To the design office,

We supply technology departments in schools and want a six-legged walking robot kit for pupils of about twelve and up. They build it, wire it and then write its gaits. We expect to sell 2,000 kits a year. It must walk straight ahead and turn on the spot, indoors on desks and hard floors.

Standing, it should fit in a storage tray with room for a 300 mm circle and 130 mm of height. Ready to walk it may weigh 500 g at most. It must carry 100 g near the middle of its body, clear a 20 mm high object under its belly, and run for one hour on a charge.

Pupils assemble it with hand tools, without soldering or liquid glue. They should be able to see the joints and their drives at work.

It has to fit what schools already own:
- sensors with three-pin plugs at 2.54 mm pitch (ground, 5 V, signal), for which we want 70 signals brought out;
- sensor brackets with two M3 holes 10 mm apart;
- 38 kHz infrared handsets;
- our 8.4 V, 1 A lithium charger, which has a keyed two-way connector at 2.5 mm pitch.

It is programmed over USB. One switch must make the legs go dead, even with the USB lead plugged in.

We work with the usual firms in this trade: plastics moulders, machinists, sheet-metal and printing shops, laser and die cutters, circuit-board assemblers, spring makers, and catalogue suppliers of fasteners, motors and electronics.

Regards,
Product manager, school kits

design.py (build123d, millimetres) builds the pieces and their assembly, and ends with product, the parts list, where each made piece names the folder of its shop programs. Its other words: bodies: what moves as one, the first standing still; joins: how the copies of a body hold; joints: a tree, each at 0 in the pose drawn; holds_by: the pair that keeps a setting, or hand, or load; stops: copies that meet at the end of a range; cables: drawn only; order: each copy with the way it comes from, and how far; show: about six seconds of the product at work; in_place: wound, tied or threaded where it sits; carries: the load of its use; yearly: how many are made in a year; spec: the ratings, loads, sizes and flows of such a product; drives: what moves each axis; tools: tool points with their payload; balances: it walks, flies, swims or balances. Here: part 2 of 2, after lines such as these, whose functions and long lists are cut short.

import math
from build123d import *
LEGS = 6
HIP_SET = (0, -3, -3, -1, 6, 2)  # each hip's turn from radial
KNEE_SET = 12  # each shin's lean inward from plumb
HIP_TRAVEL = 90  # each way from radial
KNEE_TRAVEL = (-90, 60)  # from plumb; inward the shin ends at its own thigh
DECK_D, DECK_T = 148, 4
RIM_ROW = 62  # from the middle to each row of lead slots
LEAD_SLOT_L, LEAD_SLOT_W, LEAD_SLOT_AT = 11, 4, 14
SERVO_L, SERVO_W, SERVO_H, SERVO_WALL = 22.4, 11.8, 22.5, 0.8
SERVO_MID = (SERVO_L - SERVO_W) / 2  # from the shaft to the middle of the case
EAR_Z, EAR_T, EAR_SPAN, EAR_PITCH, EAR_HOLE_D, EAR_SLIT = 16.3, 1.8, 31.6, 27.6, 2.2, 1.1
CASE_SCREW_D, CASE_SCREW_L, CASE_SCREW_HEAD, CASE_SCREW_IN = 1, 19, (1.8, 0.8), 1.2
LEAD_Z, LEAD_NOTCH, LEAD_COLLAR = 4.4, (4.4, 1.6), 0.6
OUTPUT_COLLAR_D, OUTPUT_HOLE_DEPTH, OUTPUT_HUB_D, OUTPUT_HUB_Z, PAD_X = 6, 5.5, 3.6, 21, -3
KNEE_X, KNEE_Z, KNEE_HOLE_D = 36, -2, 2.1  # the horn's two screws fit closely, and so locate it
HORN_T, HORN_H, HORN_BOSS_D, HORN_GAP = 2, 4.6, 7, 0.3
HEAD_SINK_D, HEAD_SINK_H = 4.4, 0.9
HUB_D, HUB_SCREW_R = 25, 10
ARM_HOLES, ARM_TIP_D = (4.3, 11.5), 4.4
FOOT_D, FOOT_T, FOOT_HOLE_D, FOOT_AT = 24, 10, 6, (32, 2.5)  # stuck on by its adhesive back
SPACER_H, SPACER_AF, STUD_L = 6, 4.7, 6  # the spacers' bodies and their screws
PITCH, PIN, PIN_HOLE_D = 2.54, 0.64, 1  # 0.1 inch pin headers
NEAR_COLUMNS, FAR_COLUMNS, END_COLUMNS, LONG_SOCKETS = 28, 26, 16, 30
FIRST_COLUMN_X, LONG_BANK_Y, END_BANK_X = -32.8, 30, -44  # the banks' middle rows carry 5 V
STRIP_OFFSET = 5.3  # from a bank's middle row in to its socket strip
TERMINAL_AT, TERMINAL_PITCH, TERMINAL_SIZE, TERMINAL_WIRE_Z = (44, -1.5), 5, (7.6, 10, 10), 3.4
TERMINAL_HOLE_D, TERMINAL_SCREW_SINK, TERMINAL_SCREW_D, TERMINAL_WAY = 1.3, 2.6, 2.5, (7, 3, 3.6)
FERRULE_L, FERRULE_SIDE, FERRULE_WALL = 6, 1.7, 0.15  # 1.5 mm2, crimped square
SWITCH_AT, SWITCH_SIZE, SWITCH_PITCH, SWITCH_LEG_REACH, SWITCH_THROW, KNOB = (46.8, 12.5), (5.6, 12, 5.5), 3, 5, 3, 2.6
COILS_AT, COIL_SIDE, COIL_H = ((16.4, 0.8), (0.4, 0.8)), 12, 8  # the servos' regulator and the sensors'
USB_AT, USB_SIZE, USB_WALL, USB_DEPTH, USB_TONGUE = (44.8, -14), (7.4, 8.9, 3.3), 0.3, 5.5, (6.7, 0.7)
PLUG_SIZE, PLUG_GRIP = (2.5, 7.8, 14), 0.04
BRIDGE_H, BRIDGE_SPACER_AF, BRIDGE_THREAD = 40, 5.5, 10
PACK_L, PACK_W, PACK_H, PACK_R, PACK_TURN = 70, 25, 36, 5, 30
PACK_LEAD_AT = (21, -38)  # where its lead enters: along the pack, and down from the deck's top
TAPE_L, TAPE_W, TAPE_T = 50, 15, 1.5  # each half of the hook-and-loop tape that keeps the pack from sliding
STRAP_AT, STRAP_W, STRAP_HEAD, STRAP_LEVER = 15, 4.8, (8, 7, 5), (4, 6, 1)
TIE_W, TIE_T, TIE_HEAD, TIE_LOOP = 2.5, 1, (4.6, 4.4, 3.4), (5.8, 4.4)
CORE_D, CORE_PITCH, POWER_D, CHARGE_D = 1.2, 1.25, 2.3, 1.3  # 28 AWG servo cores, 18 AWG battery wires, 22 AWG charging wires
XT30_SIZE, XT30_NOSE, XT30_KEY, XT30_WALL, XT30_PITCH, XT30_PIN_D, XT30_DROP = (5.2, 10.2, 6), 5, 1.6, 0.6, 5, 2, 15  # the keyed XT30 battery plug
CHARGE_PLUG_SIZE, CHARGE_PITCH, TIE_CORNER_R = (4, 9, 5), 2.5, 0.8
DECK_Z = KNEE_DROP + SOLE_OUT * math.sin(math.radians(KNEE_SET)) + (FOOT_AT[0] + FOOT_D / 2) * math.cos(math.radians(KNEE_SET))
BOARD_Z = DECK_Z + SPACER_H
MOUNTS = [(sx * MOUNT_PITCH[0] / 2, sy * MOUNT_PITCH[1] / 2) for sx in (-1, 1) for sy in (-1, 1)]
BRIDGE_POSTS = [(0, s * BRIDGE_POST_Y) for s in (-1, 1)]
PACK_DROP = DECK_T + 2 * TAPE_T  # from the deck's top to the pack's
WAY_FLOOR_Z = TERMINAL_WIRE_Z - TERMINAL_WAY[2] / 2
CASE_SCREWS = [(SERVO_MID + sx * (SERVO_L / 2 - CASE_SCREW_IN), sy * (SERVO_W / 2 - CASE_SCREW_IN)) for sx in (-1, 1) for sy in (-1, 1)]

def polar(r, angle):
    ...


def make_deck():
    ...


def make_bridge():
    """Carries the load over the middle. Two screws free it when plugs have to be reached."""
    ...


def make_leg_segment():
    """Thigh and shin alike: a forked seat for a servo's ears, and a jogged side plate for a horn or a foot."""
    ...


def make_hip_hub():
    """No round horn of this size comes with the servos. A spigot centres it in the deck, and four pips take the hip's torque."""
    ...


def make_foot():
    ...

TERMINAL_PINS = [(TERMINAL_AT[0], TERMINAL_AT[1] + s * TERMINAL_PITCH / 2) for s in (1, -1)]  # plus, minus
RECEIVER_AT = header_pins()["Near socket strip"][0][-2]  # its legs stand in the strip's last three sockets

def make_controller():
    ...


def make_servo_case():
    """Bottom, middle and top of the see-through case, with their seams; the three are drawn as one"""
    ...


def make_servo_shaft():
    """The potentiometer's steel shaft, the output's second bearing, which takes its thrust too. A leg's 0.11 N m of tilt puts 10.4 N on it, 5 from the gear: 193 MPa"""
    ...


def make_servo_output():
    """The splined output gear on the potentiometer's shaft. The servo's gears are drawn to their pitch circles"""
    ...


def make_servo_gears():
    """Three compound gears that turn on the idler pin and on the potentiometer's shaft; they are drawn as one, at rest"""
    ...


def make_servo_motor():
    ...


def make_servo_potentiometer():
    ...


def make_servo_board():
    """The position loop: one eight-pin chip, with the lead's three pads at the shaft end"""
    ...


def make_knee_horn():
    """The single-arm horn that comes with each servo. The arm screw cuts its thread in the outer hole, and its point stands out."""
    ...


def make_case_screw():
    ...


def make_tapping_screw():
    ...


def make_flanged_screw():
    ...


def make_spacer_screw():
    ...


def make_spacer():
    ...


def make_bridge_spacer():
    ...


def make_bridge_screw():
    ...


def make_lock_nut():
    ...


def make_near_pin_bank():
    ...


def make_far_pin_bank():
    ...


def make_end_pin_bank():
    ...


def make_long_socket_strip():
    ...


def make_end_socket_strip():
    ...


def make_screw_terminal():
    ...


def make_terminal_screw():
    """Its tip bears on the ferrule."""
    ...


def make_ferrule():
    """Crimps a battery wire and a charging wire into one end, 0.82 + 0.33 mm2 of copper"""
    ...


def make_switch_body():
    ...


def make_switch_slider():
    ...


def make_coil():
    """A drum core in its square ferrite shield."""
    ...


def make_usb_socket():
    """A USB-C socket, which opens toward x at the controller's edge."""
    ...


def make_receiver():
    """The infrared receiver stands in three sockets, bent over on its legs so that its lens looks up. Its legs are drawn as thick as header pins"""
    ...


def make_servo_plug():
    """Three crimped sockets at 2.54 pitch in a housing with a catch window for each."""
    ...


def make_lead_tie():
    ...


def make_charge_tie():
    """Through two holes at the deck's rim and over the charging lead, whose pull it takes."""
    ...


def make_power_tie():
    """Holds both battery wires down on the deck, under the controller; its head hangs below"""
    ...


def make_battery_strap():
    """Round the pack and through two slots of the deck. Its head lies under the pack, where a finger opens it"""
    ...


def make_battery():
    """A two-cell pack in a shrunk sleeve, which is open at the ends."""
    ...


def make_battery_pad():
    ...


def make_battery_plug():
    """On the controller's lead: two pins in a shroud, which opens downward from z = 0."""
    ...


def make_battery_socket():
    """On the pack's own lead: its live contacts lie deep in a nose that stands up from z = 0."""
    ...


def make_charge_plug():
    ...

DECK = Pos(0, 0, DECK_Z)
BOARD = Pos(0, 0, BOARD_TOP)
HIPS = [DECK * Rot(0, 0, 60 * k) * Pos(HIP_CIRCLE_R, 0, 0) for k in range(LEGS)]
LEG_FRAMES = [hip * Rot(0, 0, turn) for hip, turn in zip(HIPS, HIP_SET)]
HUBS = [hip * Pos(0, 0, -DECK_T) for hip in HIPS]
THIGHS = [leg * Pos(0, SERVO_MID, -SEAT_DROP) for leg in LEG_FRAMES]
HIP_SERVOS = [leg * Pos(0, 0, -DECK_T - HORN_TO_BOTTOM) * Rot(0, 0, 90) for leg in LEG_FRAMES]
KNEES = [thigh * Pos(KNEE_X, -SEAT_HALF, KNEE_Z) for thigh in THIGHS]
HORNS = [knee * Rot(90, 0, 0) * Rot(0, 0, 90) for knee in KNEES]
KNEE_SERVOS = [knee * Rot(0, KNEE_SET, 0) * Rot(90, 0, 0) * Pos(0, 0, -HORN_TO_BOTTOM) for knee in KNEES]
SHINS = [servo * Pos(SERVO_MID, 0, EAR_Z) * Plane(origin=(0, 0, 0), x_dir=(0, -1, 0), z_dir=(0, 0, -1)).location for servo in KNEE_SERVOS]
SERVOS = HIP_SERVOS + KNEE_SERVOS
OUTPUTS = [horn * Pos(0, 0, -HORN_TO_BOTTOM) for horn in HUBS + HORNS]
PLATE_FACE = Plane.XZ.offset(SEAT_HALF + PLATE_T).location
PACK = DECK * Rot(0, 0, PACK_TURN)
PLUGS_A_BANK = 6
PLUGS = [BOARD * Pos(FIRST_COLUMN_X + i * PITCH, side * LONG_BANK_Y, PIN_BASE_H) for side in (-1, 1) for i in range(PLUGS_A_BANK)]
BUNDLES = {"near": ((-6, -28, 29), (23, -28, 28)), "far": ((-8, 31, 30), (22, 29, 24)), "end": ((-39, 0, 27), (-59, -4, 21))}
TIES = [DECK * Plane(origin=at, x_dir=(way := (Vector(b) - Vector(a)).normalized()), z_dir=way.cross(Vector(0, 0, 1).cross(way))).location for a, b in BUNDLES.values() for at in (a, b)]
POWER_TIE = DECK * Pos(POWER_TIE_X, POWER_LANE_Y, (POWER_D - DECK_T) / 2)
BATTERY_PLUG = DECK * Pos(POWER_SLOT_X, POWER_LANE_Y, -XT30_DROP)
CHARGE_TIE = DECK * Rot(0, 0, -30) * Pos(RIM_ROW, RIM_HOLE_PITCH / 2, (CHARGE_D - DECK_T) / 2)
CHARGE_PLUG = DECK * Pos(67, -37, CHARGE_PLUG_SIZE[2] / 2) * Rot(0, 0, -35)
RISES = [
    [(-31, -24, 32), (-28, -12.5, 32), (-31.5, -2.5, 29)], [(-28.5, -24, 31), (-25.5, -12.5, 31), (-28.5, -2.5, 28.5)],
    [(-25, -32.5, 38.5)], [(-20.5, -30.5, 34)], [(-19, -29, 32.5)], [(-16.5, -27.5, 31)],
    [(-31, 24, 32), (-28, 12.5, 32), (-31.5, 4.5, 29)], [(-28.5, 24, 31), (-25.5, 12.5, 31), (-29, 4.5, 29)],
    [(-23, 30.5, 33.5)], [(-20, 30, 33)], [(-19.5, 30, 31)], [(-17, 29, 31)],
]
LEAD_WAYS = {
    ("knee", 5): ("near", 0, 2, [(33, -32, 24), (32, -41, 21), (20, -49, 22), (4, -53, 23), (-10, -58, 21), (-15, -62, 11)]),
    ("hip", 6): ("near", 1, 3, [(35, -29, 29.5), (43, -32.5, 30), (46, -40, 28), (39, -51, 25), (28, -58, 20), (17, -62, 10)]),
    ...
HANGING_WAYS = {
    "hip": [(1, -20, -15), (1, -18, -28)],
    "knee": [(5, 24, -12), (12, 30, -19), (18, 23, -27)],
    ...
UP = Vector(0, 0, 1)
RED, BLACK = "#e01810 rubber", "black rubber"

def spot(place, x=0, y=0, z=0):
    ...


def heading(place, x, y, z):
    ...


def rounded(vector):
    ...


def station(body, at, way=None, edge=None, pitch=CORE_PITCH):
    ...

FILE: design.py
def flat_cable(stations, finishes, d):
    """Cores side by side along stations. Between the stations that say where its edge points, the cable twists evenly."""
    points = [s["at"] for s in stations]
    ways = [s["way"] or ((points[i + 1] - points[i]).normalized() + (points[i] - points[i - 1]).normalized()).normalized() for i, s in enumerate(stations)]
    edges, last = [stations[0]["edge"]], 0
    for i in range(1, len(stations)):
        edges.append(edges[-1] - (ways[i - 1] + ways[i]) * (ways[i].dot(edges[-1]) / (1 + ways[i].dot(ways[i - 1]))))
        if (wanted := stations[i]["edge"]) is not None:
            twist = math.degrees(math.atan2(ways[i].cross(edges[i]).dot(wanted), edges[i].dot(wanted)))
            for k in range(last + 1, i + 1):
                edges[k] = edges[k].rotate(Axis((0, 0, 0), ways[k]), twist * (k - last) / (i - last))
            last = i
    return [{"d": d, "finish": finish, "through": [[s["body"], rounded(s["at"] + edge * s["pitch"] * (core - (len(finishes) - 1) / 2)), rounded(way)] for s, way, edge in zip(stations, ways, edges)]}
            for core, finish in enumerate(finishes)]


def servo_lead(joint, leg):
    """Ground, 5 V and pulse, from the plug through two ties and a deck slot to the pads in the servo."""
    bundle, lane, plug_number, above = LEAD_WAYS[joint, leg]
    plug, inward = PLUGS[plug_number], Vector(0, 1 if plug_number < PLUGS_A_BANK else -1, 0)
    stations = [station("body", spot(plug, z=PLUG_SIZE[2] + z), UP, inward, PITCH) for z in (-4, 0.5)]
    stations += [station("body", spot(DECK, *p)) for p in RISES[plug_number]]
    first = 2 * list(BUNDLES).index(bundle)
    for place in TIES[first:first + 2]:
        stations.append(station("body", spot(place, y=(lane - 1.5) * (CORE_D + 0.1)), heading(place, 1, 0, 0), heading(place, 0, 0, -1 if bundle == "end" else 1)))
    stations += [station("body", spot(DECK, *p)) for p in above]
    side = 1 if joint == "knee" else -1
    row = DECK * Rot(0, 0, 60 * (leg - 1) + 30 * side)
    stations.append(station("body", spot(row, RIM_ROW, -side * LEAD_SLOT_AT, -DECK_T / 2), -UP, heading(row, 0, 1, 0)))
    servo, link = (KNEE_SERVOS[leg - 1], f"shin {leg}") if joint == "knee" else (HIP_SERVOS[leg - 1], f"thigh {leg}")
    *hanging, last = HANGING_WAYS.get((joint, leg), HANGING_WAYS[joint])
    stations += [station("body", spot(LEG_FRAMES[leg - 1], *p)) for p in hanging] + [station(f"thigh {leg}", spot(LEG_FRAMES[leg - 1], *last))]
    stations += [station(link, spot(servo, x, 0, LEAD_Z), heading(servo, 1, 0, 0), heading(servo, 0, -1, 0)) for x in (-SERVO_W / 2 - 1, PAD_X)]
    return flat_cable(stations, ("#6b2f1c rubber", RED, "#ff8a10 rubber"), CORE_D)


def from_ferrule(pin, z):
    """A wire's first stations: at its ferrule, and out of the terminal's mouth, z above the floor of the way."""
    return [station("body", spot(BOARD, pin[0] + out, pin[1], WAY_FLOOR_Z + z), Vector(1, 0, 0), UP) for out in (FERRULE_L / 2, TERMINAL_SIZE[0] / 2 + 0.5)]


def battery_wire(pin, loop, side, finish):
    """From the screw terminal round the controller's end, flat on the deck through its tie, and down its slot to the plug."""
    stations = from_ferrule(pin, CHARGE_D + POWER_D / 2) + [station("body", spot(DECK, *p)) for p in loop]
    stations += [station("body", spot(POWER_TIE, x, side * POWER_D / 2, DECK_T / 2), Vector(-1, 0, 0)) for x in (TIE_W / 2, -TIE_W)]
    stations += [station("body", spot(BATTERY_PLUG, 0, side * XT30_PITCH / 2, z), -UP) for z in (XT30_SIZE[2], XT30_SIZE[2] / 2)]
    return flat_cable(stations, (finish,), POWER_D)


def pack_wire(side, finish):
    """The pack's own lead, from its socket to its protection circuit"""
    stations = [station("body", spot(BATTERY_PLUG, 0, side * XT30_PITCH / 2, -XT30_NOSE - z), -UP, Vector(0, 1, 0)) for z in (XT30_SIZE[2] / 2, XT30_SIZE[2])]
    stations.append(station("body", spot(PACK, PACK_LEAD_AT[0] + side * POWER_D, -PACK_W / 2, PACK_LEAD_AT[1]), heading(PACK, 0, 1, 0)))
    return flat_cable(stations, (finish,), POWER_D)


def charge_wire(pin, way, side, finish):
    """From the screw terminal, below the USB plug's way and through its tie to the plug at the rim."""
    stations = from_ferrule(pin, CHARGE_D / 2) + [station("body", spot(DECK, *p)) for p in way]
    stations.append(station("body", spot(CHARGE_TIE, 0, side * CHARGE_D / 2, DECK_T / 2), heading(CHARGE_TIE, 1, 0, 0)))
    stations += [station("body", spot(CHARGE_PLUG, x, side * CHARGE_PITCH / 2), heading(CHARGE_PLUG, 1, 0, 0)) for x in (-3, 0)]
    return flat_cable(stations, (finish,), CHARGE_D)


if __name__ == "__main__":
    segment, hub, horn, foot = make_leg_segment(), make_hip_hub(), make_knee_horn(), make_foot()
    case, output, gears, motor = make_servo_case(), make_servo_output(), make_servo_gears(), make_servo_motor()
    shaft, potentiometer, servo_board, case_screw = make_servo_shaft(), make_servo_potentiometer(), make_servo_board(), make_case_screw()
    ferrule, pad = make_ferrule(), make_battery_pad()
    coil, bridge_spacer, bridge_screw = make_coil(), make_bridge_spacer(), make_bridge_screw()
    tapping, flanged, spacer_screw, spacer, nut = make_tapping_screw(), make_flanged_screw(), make_spacer_screw(), make_spacer(), make_lock_nut()
    long_strip, plug, lead_tie, strap, terminal_screw = make_long_socket_strip(), make_servo_plug(), make_lead_tie(), make_battery_strap(), make_terminal_screw()
    first_end_column = -(END_COLUMNS - 1) * PITCH / 2
    assembly = Compound(children=[
        DECK * Pos(0, 0, -DECK_T) * make_deck(),  # Deck-1
        *[place * hub for place in HUBS],  # Hip hub
        *[place * segment for place in THIGHS + SHINS],  # Leg segment
        *[place * horn for place in HORNS],  # Knee horn
        *[shin * PLATE_FACE * Pos(*FOOT_AT) * foot for shin in SHINS],  # Foot
        *[place * case for place in SERVOS],  # Servo case
        *[place * output for place in OUTPUTS],  # Servo output
        *[place * shaft for place in OUTPUTS],  # Servo shaft
        *[place * gears for place in SERVOS],  # Servo gears
        *[place * motor for place in SERVOS],  # Servo motor
        *[place * potentiometer for place in SERVOS],  # Servo potentiometer
        *[place * servo_board for place in SERVOS],  # Servo board
        *[place * Pos(x, y, CASE_SCREW_HEAD[1]) * Rot(180, 0, 0) * case_screw for place in SERVOS for x, y in CASE_SCREWS],  # Servo case screw
        *[hip * Pos(*polar(HUB_SCREW_R, a)) * flanged for hip in HIPS for a in (45, 135, 225, 315)],  # Hub screw
        *[place * Pos(SERVO_MID + s * EAR_PITCH / 2, 0, EAR_Z + EAR_T) * tapping for place in SERVOS for s in (-1, 1)],  # Ear screw
        *[place * Pos(0, 0, -HEAD_SINK_H) * tapping for place in HUBS],  # Hip centre screw
        *[thigh * PLATE_FACE * Pos(KNEE_X, KNEE_Z) * flanged for thigh in THIGHS],  # Knee centre screw
        *[thigh * PLATE_FACE * Pos(KNEE_X, KNEE_Z + ARM_HOLES[1]) * tapping for thigh in THIGHS],  # Horn screw
        *[DECK * Pos(x, y) * spacer for x, y in MOUNTS],  # Spacer
        *[DECK * Pos(x, y, -DECK_T) * Rot(180, 0, 0) * spacer_screw for x, y in MOUNTS],  # Spacer screw
        *[BOARD * Pos(x, y) * nut for x, y in MOUNTS],  # Lock nut
        *[DECK * Pos(x, y) * bridge_spacer for x, y in BRIDGE_POSTS],  # Bridge spacer
        *[DECK * Pos(x, y, z) * Rot(flip, 0, 0) * bridge_screw for z, flip in ((-DECK_T, 180), (BRIDGE_H + DECK_T, 0)) for x, y in BRIDGE_POSTS],  # Bridge screw
        DECK * Pos(0, 0, BRIDGE_H) * make_bridge(),  # Bridge-1
        Pos(0, 0, BOARD_Z) * make_controller(),  # Controller-1
        BOARD * Pos(FIRST_COLUMN_X, -LONG_BANK_Y) * make_near_pin_bank(),  # Near pin bank-1
        BOARD * Pos(FIRST_COLUMN_X, LONG_BANK_Y) * make_far_pin_bank(),  # Far pin bank-1
        BOARD * Pos(END_BANK_X, first_end_column) * Rot(0, 0, 90) * make_end_pin_bank(),  # End pin bank-1
        *[BOARD * Pos(FIRST_COLUMN_X, s * (LONG_BANK_Y - STRIP_OFFSET)) * long_strip for s in (-1, 1)],  # Long socket strip
        BOARD * Pos(END_BANK_X + STRIP_OFFSET, first_end_column) * Rot(0, 0, 90) * make_end_socket_strip(),  # End socket strip-1
        BOARD * Pos(*TERMINAL_AT) * make_screw_terminal(),  # Screw terminal-1
        *[BOARD * Pos(x, y, TERMINAL_SIZE[2] - TERMINAL_SCREW_SINK) * terminal_screw for x, y in TERMINAL_PINS],  # Terminal screw
        *[BOARD * Pos(x, y, WAY_FLOOR_Z + FERRULE_SIDE / 2) * ferrule for x, y in TERMINAL_PINS],  # Ferrule
        BOARD * Pos(*SWITCH_AT) * make_switch_body(),  # Switch body-1
        BOARD * Pos(*SWITCH_AT, SWITCH_SIZE[2] / 2) * Pos(0, -SWITCH_THROW / 2) * make_switch_slider(),  # Switch slider-1
        *[BOARD * Pos(*at) * coil for at in COILS_AT],  # Coil
        BOARD * Pos(*USB_AT) * make_usb_socket(),  # USB socket-1
        BOARD * Pos(*RECEIVER_AT) * make_receiver(),  # Infrared receiver-1
        *[place * plug for place in PLUGS],  # Servo plug
        *[place * lead_tie for place in TIES],  # Lead tie
        *[PACK * Pos(0, 0, -DECK_T - i * TAPE_T) * pad for i in (0, 1)],  # Battery pad
        PACK * Pos(0, 0, -PACK_DROP - PACK_H / 2) * make_battery(),  # Battery-1
        *[PACK * Pos(s * STRAP_AT, 0, -(PACK_DROP + PACK_H) / 2) * strap for s in (-1, 1)],  # Battery strap
        BATTERY_PLUG * make_battery_plug(),  # Battery plug-1
        BATTERY_PLUG * Pos(0, 0, -XT30_NOSE) * make_battery_socket(),  # Battery socket-1
        POWER_TIE * Rot(180, 0, 0) * make_power_tie(),  # Power tie-1
        CHARGE_TIE * make_charge_tie(),  # Charge tie-1
        CHARGE_PLUG * make_charge_plug(),  # Charge plug-1
    ])

STALL_TORQUE = 0.15
SERVO = f"9 g micro servo, 4.8 to 6 V, {STALL_TORQUE} N m, 261 : 1, with 5 kilohm potentiometer"
SERVO_PARTS = {  # finish, material, grams; motor, potentiometer and board are of several materials, and only the chief one is named
    "Servo case": ("#1a58c4 translucent plastic", "ABS", 2.2), "Servo output": ("white plastic", "acetal (POM)", 0.35), "Servo gears": ("white plastic", "acetal (POM)", 0.5),
    "Servo motor": ("nickel", "steel DC01", 3.8), "Servo potentiometer": ("black plastic", "bakelite", 0.9), "Servo board": ("#1c6b3c plastic", "FR4", 0.6),
    "Servo shaft": ("nickel", "steel C45", 0.15), "Servo case screw": ("nickel", "cold-heading steel C10C", 0.125),
}
FLANGED = {"bought": "flanged self-tapping screw 2 x 8", "finish": "nickel", "material": "cold-heading steel C10C", "threads": [{"male": True, "d": 2, "pitch": -0.6, "from": [0, 0, 0], "to": [0, 0, -8]}]}
TAPPING = {"bought": "TAPPING 2x6", "finish": "nickel"}
TERMINAL, SWITCH = "screw terminal, 2 ways, 5 mm pitch, 10 A", "slide switch SPDT 30 V 5 A, right-angle"
SOLDERED = ["Near pin bank-1", "Far pin bank-1", "End pin bank-1", "Long socket strip-1", "Long socket strip-2", "End socket strip-1", "Screw terminal-1", "Switch body-1", "Coil-1", "Coil-2", "USB socket-1"]
NUMBERS = range(1, LEGS + 1)


def copies(name, first, count):
    return [f"{name}-{n}" for n in range(first, first + count)]


def servo_fixed(n):
    """What stays with the case of servo n: the hips' are 1 to 6, the knees' 7 to 12."""
    return [f"{name}-{n}" for name in SERVO_PARTS if name not in ("Servo output", "Servo shaft", "Servo case screw")] + copies("Servo case screw", 4 * n - 3, 4)


def servo_turning(n):
    return [f"Servo output-{n}", f"Servo shaft-{n}"]


def put(names, place=DECK, way=(0, 0, 1), travel=20):
    return {"put": names, "from": [round(v, 5) for v in heading(place, *way)], "travel": travel}


def seated_servo(n):
    """The servo slides in through the fork's mouth, so that its lead passes beside the seat."""
    return [{"put": [f"Leg segment-{n}"]}, put(servo_fixed(n) + servo_turning(n), (THIGHS + SHINS)[n - 1], (-1, 0, 0)), put(copies("Ear screw", 2 * n - 1, 2), SERVOS[n - 1])]


def leg_steps(k):
    """Each servo is plugged into the controller and driven to mid travel before its spline is pushed home, the leg radial and the shin 15 degrees outward.
    That sets its zero to half a tooth, 9 degrees, and the program trims the rest. The centre screw goes in before the arm screw, so the horn cannot swing."""
    thigh, shin = THIGHS[k - 1], SHINS[k - 1]
    return [
        {"group": f"shin {k}", "steps": seated_servo(k + LEGS) + [put([f"Foot-{k}"], shin, (0, -1, 0)), put([f"Knee horn-{k}"], thigh, (0, -1, 0))]},
        {"group": f"leg {k}", "steps": seated_servo(k) + [put([f"@shin {k}"], thigh, (0, 1, 0), 45), put([f"Knee centre screw-{k}"], thigh, (0, -1, 0)), put([f"Horn screw-{k}"], thigh, (0, -1, 0))]},
        put([f"@leg {k}"], way=(0, 0, -1), travel=45), put([f"Hip centre screw-{k}"]),
    ]


# Gaits: each hip's middle, from radial, and its swing each way. To walk straight the four corner legs stand fanned sideways, so that planted feet keep their spacing and hardly scrub.
WALK = ((0, 5), (-45, 15), (45, -15), (0, -5), (-45, -15), (45, 15))
TURN = ((0, 20),) * LEGS
STAND = tuple((turn, 0) for turn in HIP_SET)
ODD, EVEN, LIFT = (1, 3, 5), (2, 4, 6), -25


def tripod_step(lifted, gait, push=True):
    """Three feet rise and swing ahead, the other three push, and the first three land: no more than three servos start at once."""
    def hips(legs, end):
        return {"move": {f"hip {k}": gait[k - 1][0] + end * gait[k - 1][1] - HIP_SET[k - 1] for k in legs}, "seconds": 0.25}

    def knees(angle):
        return {"move": {f"knee {k}": angle for k in lifted}, "seconds": 0.15}

    planted = [k for k in NUMBERS if k not in lifted]
    return [knees(LIFT), hips(lifted, 1), hips(planted, -1), knees(0)] if push else [knees(LIFT), hips(lifted, 1), knees(0)]


product = {
    "name": "Hexapod servo robot kit",
    "yearly": 2000,
    "pieces": {
        "Deck": {"folder": "deck", "material": "acrylic", "finish": "clear"},
        "Bridge": {"folder": "bridge", "material": "acrylic", "finish": "clear"},
        "Leg segment": {"folder": "leg_segment", "material": "ABS", "finish": "frosted clear"},  # the transparent grade of ABS, frosted by the mould's face
        "Hip hub": {"folder": "hip_hub", "material": "acetal (POM)", "finish": "white plastic"},
        "Foot": {"folder": "foot", "material": "foam", "finish": "black foam"},  # self-adhesive EVA foam
        "Controller": {"folder": "controller", "material": "FR4", "finish": "#c81414 mask"},
        **{name: {"bought": SERVO, "finish": finish, "material": material, "grams": grams} for name, (finish, material, grams) in SERVO_PARTS.items()},
        "Knee horn": {"bought": "single-arm horn for the 20-tooth 4.8 spline, from the servo's bag", "finish": "white plastic", "material": "acetal (POM)", "grams": 0.3},
        "Hub screw": FLANGED, "Knee centre screw": FLANGED,
        "Ear screw": TAPPING, "Hip centre screw": TAPPING, "Horn screw": TAPPING,
        "Spacer": {"bought": "hexagon spacer M3 x 6, male and female", "finish": "brass", "material": "brass C360", "threads": [
            {"male": False, "d": 3, "pitch": 0.5, "from": [0, 0, 0], "to": [0, 0, SPACER_H - 1]}, {"male": True, "d": 3, "pitch": 0.5, "from": [0, 0, SPACER_H], "to": [0, 0, SPACER_H + STUD_L]}]},
        "Spacer screw": {"bought": "ISO7045 M3x8", "finish": "nickel"},
        "Lock nut": {"bought": "ISO10511 M3", "finish": "nickel"},
        "Bridge spacer": {"bought": "hexagon spacer M3 x 40, nylon, female at both ends", "finish": "white plastic", "material": "PA6", "threads": [
            {"male": False, "d": 3, "pitch": 0.5, "from": [0, 0, 0], "to": [0, 0, BRIDGE_THREAD]}, {"male": False, "d": 3, "pitch": 0.5, "from": [0, 0, BRIDGE_H], "to": [0, 0, BRIDGE_H - BRIDGE_THREAD]}]},
        "Bridge screw": {"bought": "ISO7045 M3x10", "finish": "nickel"},
        **{name: {"bought": f"pin header 3 x {n}, 2.54 mm, 3 A", "finish": "black plastic", "material": "PBT-GF30", "grams": round(0.2 * n, 1)}
           for name, n in (("Near pin bank", NEAR_COLUMNS), ("Far pin bank", FAR_COLUMNS), ("End pin bank", END_COLUMNS))},
        **{name: {"bought": f"socket strip 1 x {n}, 2.54 mm, 3 A", "finish": "black plastic", "material": "PBT-GF30", "grams": round(0.08 * n, 1)}
           for name, n in (("Long socket strip", LONG_SOCKETS), ("End socket strip", END_COLUMNS))},
        "Screw terminal": {"bought": TERMINAL, "finish": "#1668c0 plastic", "material": "PA6", "grams": 1.2},
        "Terminal screw": {"bought": TERMINAL, "finish": "nickel", "material": "brass C260", "grams": 0.25},
        "Ferrule": {"bought": "wire end ferrule 1.5 mm2 x 6, bare", "finish": "nickel", "material": "copper", "grams": 0.05},
        "Switch body": {"bought": SWITCH, "finish": "black plastic", "material": "PA6", "grams": 0.9},
        "Switch slider": {"bought": SWITCH, "finish": "black plastic", "material": "acetal (POM)", "grams": 0.2},
        "Coil": {"bought": "shielded power inductor 33 uH 4.4 A, saturating at 5.5 A, 12 x 12 x 8", "finish": "#2c3234 plastic", "grams": 4.2},
        "Infrared receiver": {"bought": "infrared receiver TSOP4838, 38 kHz 5 V", "finish": "black plastic", "grams": 0.6},
        "USB socket": {"bought": "USB-C socket, surface mounted", "finish": "nickel", "material": "steel DC01", "grams": 1},
        "Servo plug": {"bought": "servo plug, 3 ways, 2.54 mm, 3 A", "finish": "black plastic", "material": "PA6", "grams": 0.4},
        **{name: {"bought": "cable tie 2.5 x 60", "finish": "#f4f2e6 plastic", "material": "PA6"} for name in ("Lead tie", "Charge tie", "Power tie")},
        "Battery": {"bought": "lithium battery pack 7.4 V 2.2 Ah 5 A, with resettable fuse and a protection circuit that balances its cells and reads its own thermistor", "finish": "#1c4c98 plastic", "grams": 95},
        "Battery pad": {"bought": "self-adhesive hook-and-loop tape 15 x 50", "finish": "white plastic", "material": "PA6", "grams": 0.4},
        "Battery plug": {"bought": "XT30 plug, 2 ways, keyed, 15 A", "finish": "#e8b818 plastic", "material": "PA6", "grams": 0.8},
        "Battery socket": {"bought": "XT30 socket, 2 ways, keyed, 15 A", "finish": "#e8b818 plastic", "material": "PA6", "grams": 0.8},
        "Battery strap": {"bought": "releasable cable tie 4.8 x 200", "finish": "#f4f2e6 plastic", "material": "PA6"},
        "Charge plug": {"bought": "charging plug, 2 ways, keyed and shrouded, 6 A", "finish": "black plastic", "material": "PA6", "grams": 0.5},
    },
    "bodies": {
        "body": ["Deck-1", "Bridge-1"],
        **{f"thigh {k}": [f"Leg segment-{k}", *servo_fixed(k), *copies("Ear screw", 2 * k - 1, 2), f"Knee horn-{k}", f"Horn screw-{k}", f"Knee centre screw-{k}", *servo_turning(k + LEGS)] for k in NUMBERS},
        **{f"shin {k}": [f"Leg segment-{k + LEGS}", *servo_fixed(k + LEGS), *copies("Ear screw", 2 * (k + LEGS) - 1, 2), f"Foot-{k}"] for k in NUMBERS},
        "slider": ["Switch slider-1"],
    },
    "joins": [
        *[[f"Foot-{k}", f"Leg segment-{k + LEGS}", "glue"] for k in NUMBERS],  # the foam's own adhesive back
        *[[name, "Controller-1", "solder"] for name in SOLDERED],
        *[[f"Servo plug-{n + 1}", "Near pin bank-1" if n < PLUGS_A_BANK else "Far pin bank-1", "press"] for n in range(len(PLUGS))],  # spring contacts that pull off by hand
        ["Infrared receiver-1", "Long socket strip-1", "press"], ["Battery plug-1", "Battery socket-1", "press"],  # spring contacts too
        *[[f"Hip hub-{k}", f"Servo output-{k}", "press"] for k in NUMBERS], *[[f"Knee horn-{k}", f"Servo output-{k + LEGS}", "press"] for k in NUMBERS],
        ["Battery pad-1", "Deck-1", "glue"], ["Battery pad-2", "Battery-1", "glue"],  # the tape's adhesive backs
        *[[strap, "Battery-1", "tie"] for strap in copies("Battery strap", 1, 2)],
        ["Charge tie-1", "Deck-1", "tie"], ["Power tie-1", "Deck-1", "tie"],
    ],
    "joints": [  # A hip's range is its servo's; past about 80 degrees the leg meets a neighbour that stands still.
        *[{"name": f"hip {k}", "type": "hinge", "on": "body", "moves": f"thigh {k}", "at": list(spot(HUBS[k - 1], z=-HORN_H)), "axis": [0, 0, 1],
           "range": [-HIP_TRAVEL - HIP_SET[k - 1], HIP_TRAVEL - HIP_SET[k - 1]]} for k in NUMBERS],
        *[{"name": f"knee {k}", "type": "hinge", "on": f"thigh {k}", "moves": f"shin {k}", "at": list(spot(KNEES[k - 1], y=HORN_H)), "axis": list(heading(KNEES[k - 1], 0, 1, 0)),
           "range": [end - KNEE_SET for end in KNEE_TRAVEL]} for k in NUMBERS],
        {"name": "power", "type": "slide", "on": "body", "moves": "slider", "at": list(spot(BOARD, *SWITCH_AT, SWITCH_SIZE[2] / 2)), "axis": [0, 1, 0], "range": [0, SWITCH_THROW], "holds_by": ["Switch body-1", "Switch slider-1"]},
    ],
    "stops": [{"joint": "power", "at": end, "between": ["Switch slider-1", "Switch body-1"]} for end in (0, SWITCH_THROW)],
    "drives": [{"joint": f"{joint} {k}", "by": [f"Servo case-{k + first}", f"Servo output-{k + first}"], "rated": STALL_TORQUE / 2, "peak": STALL_TORQUE, "speed": 500, "brake": False}
               for joint, first in (("hip", 0), ("knee", LEGS)) for k in NUMBERS],
    "tools": [{"on": "Bridge-1", "at": [0, 0, DECK_Z + BRIDGE_H + DECK_T], "payload_kg": 0.1}],
    "balances": True,
    # Battery rail: two lithium cells, 7.4 V, 5 A at most by the pack's protection and fuse, 2 A in walking and 2.8 A with sensors at their full 1 A. It runs through the keyed XT30 pair (15 A), 18 AWG wires, the screw terminal (10 A),
    #   the controller's reverse-polarity transistor and the slide switch (5 A). The switch is the stop: nothing else feeds the servos, USB included.
    #   A servo takes 0.2 A under walking load and 0.6 A starting or stalled. The gait starts three at a time while at most six carry load: 3 x 0.6 + 6 x 0.2 = 3 A. The regulator is limited to 3.5 A: blocked legs make this rail sag, and the logic runs on.
    # Sensor rail: 5 V from a second regulator behind the switch, limited to 1 A, for the 58 columns without servos.
    # Logic rail: 5 V 0.1 A from a regulator of its own behind the switch, or from USB through a 0.5 A fuse and a diode: processor, USB bridge and infrared receiver (on input D53).
    # Each servo holds its own driver and potentiometer; its lead (brown ground, red 5 V, orange pulse) reaches one column of a long bank:
    #   D26 hip 5, D27 knee 4, D28 knee 5, D29 hip 6, D30 knee 6, D31 hip 1; D25 hip 4, D24 knee 3, D23 hip 3, D22 knee 2, D21 hip 2, D20 knee 1.
    # The charging lead (22 AWG, 7 A; plug 6 A) shares the ferrules, ahead of the switch, so the pack's 5 A protects it. An 8.4 V 1 A mains charger plugs in; the pack balances its own cells and cuts off when hot.
    # There are no brakes and no fan.
    "cables": [
        *[core for joint, leg in LEAD_WAYS for core in servo_lead(joint, leg)],
        *battery_wire(TERMINAL_PINS[0], [(60, 4, 11.5), (65.5, 2, 8), (66.5, -2, 4), (63.5, -6.5, 1.5), (51.5, -12, 2)], 1, RED), *pack_wire(1, RED),
        *battery_wire(TERMINAL_PINS[1], [(59.5, -2, 9), (64, -5.5, 5), (63.5, -11.5, 2), (57.5, -17, 2)], -1, BLACK), *pack_wire(-1, BLACK),
        *charge_wire(TERMINAL_PINS[0], [(54, -0.5, 9.5), (58, -5.5, 5.5), (53, -18.5, 3.5), (52.5, -24, 1)], 1, RED),
        *charge_wire(TERMINAL_PINS[1], [(53.5, -6, 6), (53.5, -12.5, 4), (51, -19.5, 3.5), (51.5, -25.5, 1)], -1, BLACK),
    ],
    "order": [
        {"put": ["Deck-1"]},
        put(copies("Hip hub", 1, LEGS), way=(0, 0, -1)), put(copies("Hub screw", 1, 4 * LEGS)),
        put(copies("Spacer", 1, 4)), put(copies("Spacer screw", 1, 4), way=(0, 0, -1)),
        put(copies("Bridge spacer", 1, 2)), put(copies("Bridge screw", 1, 2), way=(0, 0, -1)),
        {"group": "controller", "steps": [{"put": ["Controller-1"]}, put(copies("Coil", 1, 2)), put(SOLDERED[:3]), put(SOLDERED[3:6]), put(["Screw terminal-1", *copies("Terminal screw", 1, 2)]),
                                          put(["Switch body-1", "Switch slider-1"]), put(["USB socket-1"]), put(["Infrared receiver-1"])]},
        put(["Battery plug-1"], way=(0, 0, -1)), {"put": ["Power tie-1"], "in_place": "tied"},  # its wires are passed up and tied in full view, before the controller covers them
        put(["Battery pad-1"], way=(0, 0, -1)), {"group": "pack", "steps": [{"put": ["Battery-1"]}, put(["Battery pad-2"])]},
        put(["@pack"], way=(0, 0, -1), travel=45), {"put": copies("Battery strap", 1, 2), "in_place": "tied"},
        put(["@controller"], travel=30), put(copies("Lock nut", 1, 4)), put(copies("Ferrule", 1, 2), way=(1, 0, 0), travel=10), put(["Charge plug-1"]),
        put(["Battery socket-1"], way=(0, 0, -1)),
        *[step for k in NUMBERS for step in leg_steps(k)],
        put(copies("Servo plug", 1, len(PLUGS))[::2]), put(copies("Servo plug", 1, len(PLUGS))[1::2]),  # each plug comes crimped to its lead, and a servo's is first passed up through its slot
        {"put": [*copies("Lead tie", 1, len(TIES)), "Charge tie-1"], "in_place": "tied"},
        put(["Bridge-1"]), put(copies("Bridge screw", 3, 2)),
    ],
    "show": [
        *tripod_step(ODD, WALK, push=False), *tripod_step(EVEN, WALK), *tripod_step(ODD, WALK), *tripod_step(EVEN, WALK),
        *tripod_step(ODD, TURN, push=False), *tripod_step(EVEN, TURN), *tripod_step(ODD, STAND), *tripod_step(EVEN, STAND, push=False),
        {"move": {"knee 5": -85}, "seconds": 0.4}, {"move": {"hip 5": 25}, "seconds": 0.3}, {"move": {"hip 5": -25}, "seconds": 0.3}, {"move": {"hip 5": 0, "knee 5": 0}, "seconds": 0.4},
    ],
    "carries": [{"on": ["Bridge-1"], "newtons": 1}],
    "spec": {"grams": 415, "volts": 7.4, "watts": 15, "run_hours": 1, "loads": [{"joint": joint, "newton_metres": STALL_TORQUE} for joint in ("hip 1", "knee 1")]},
}
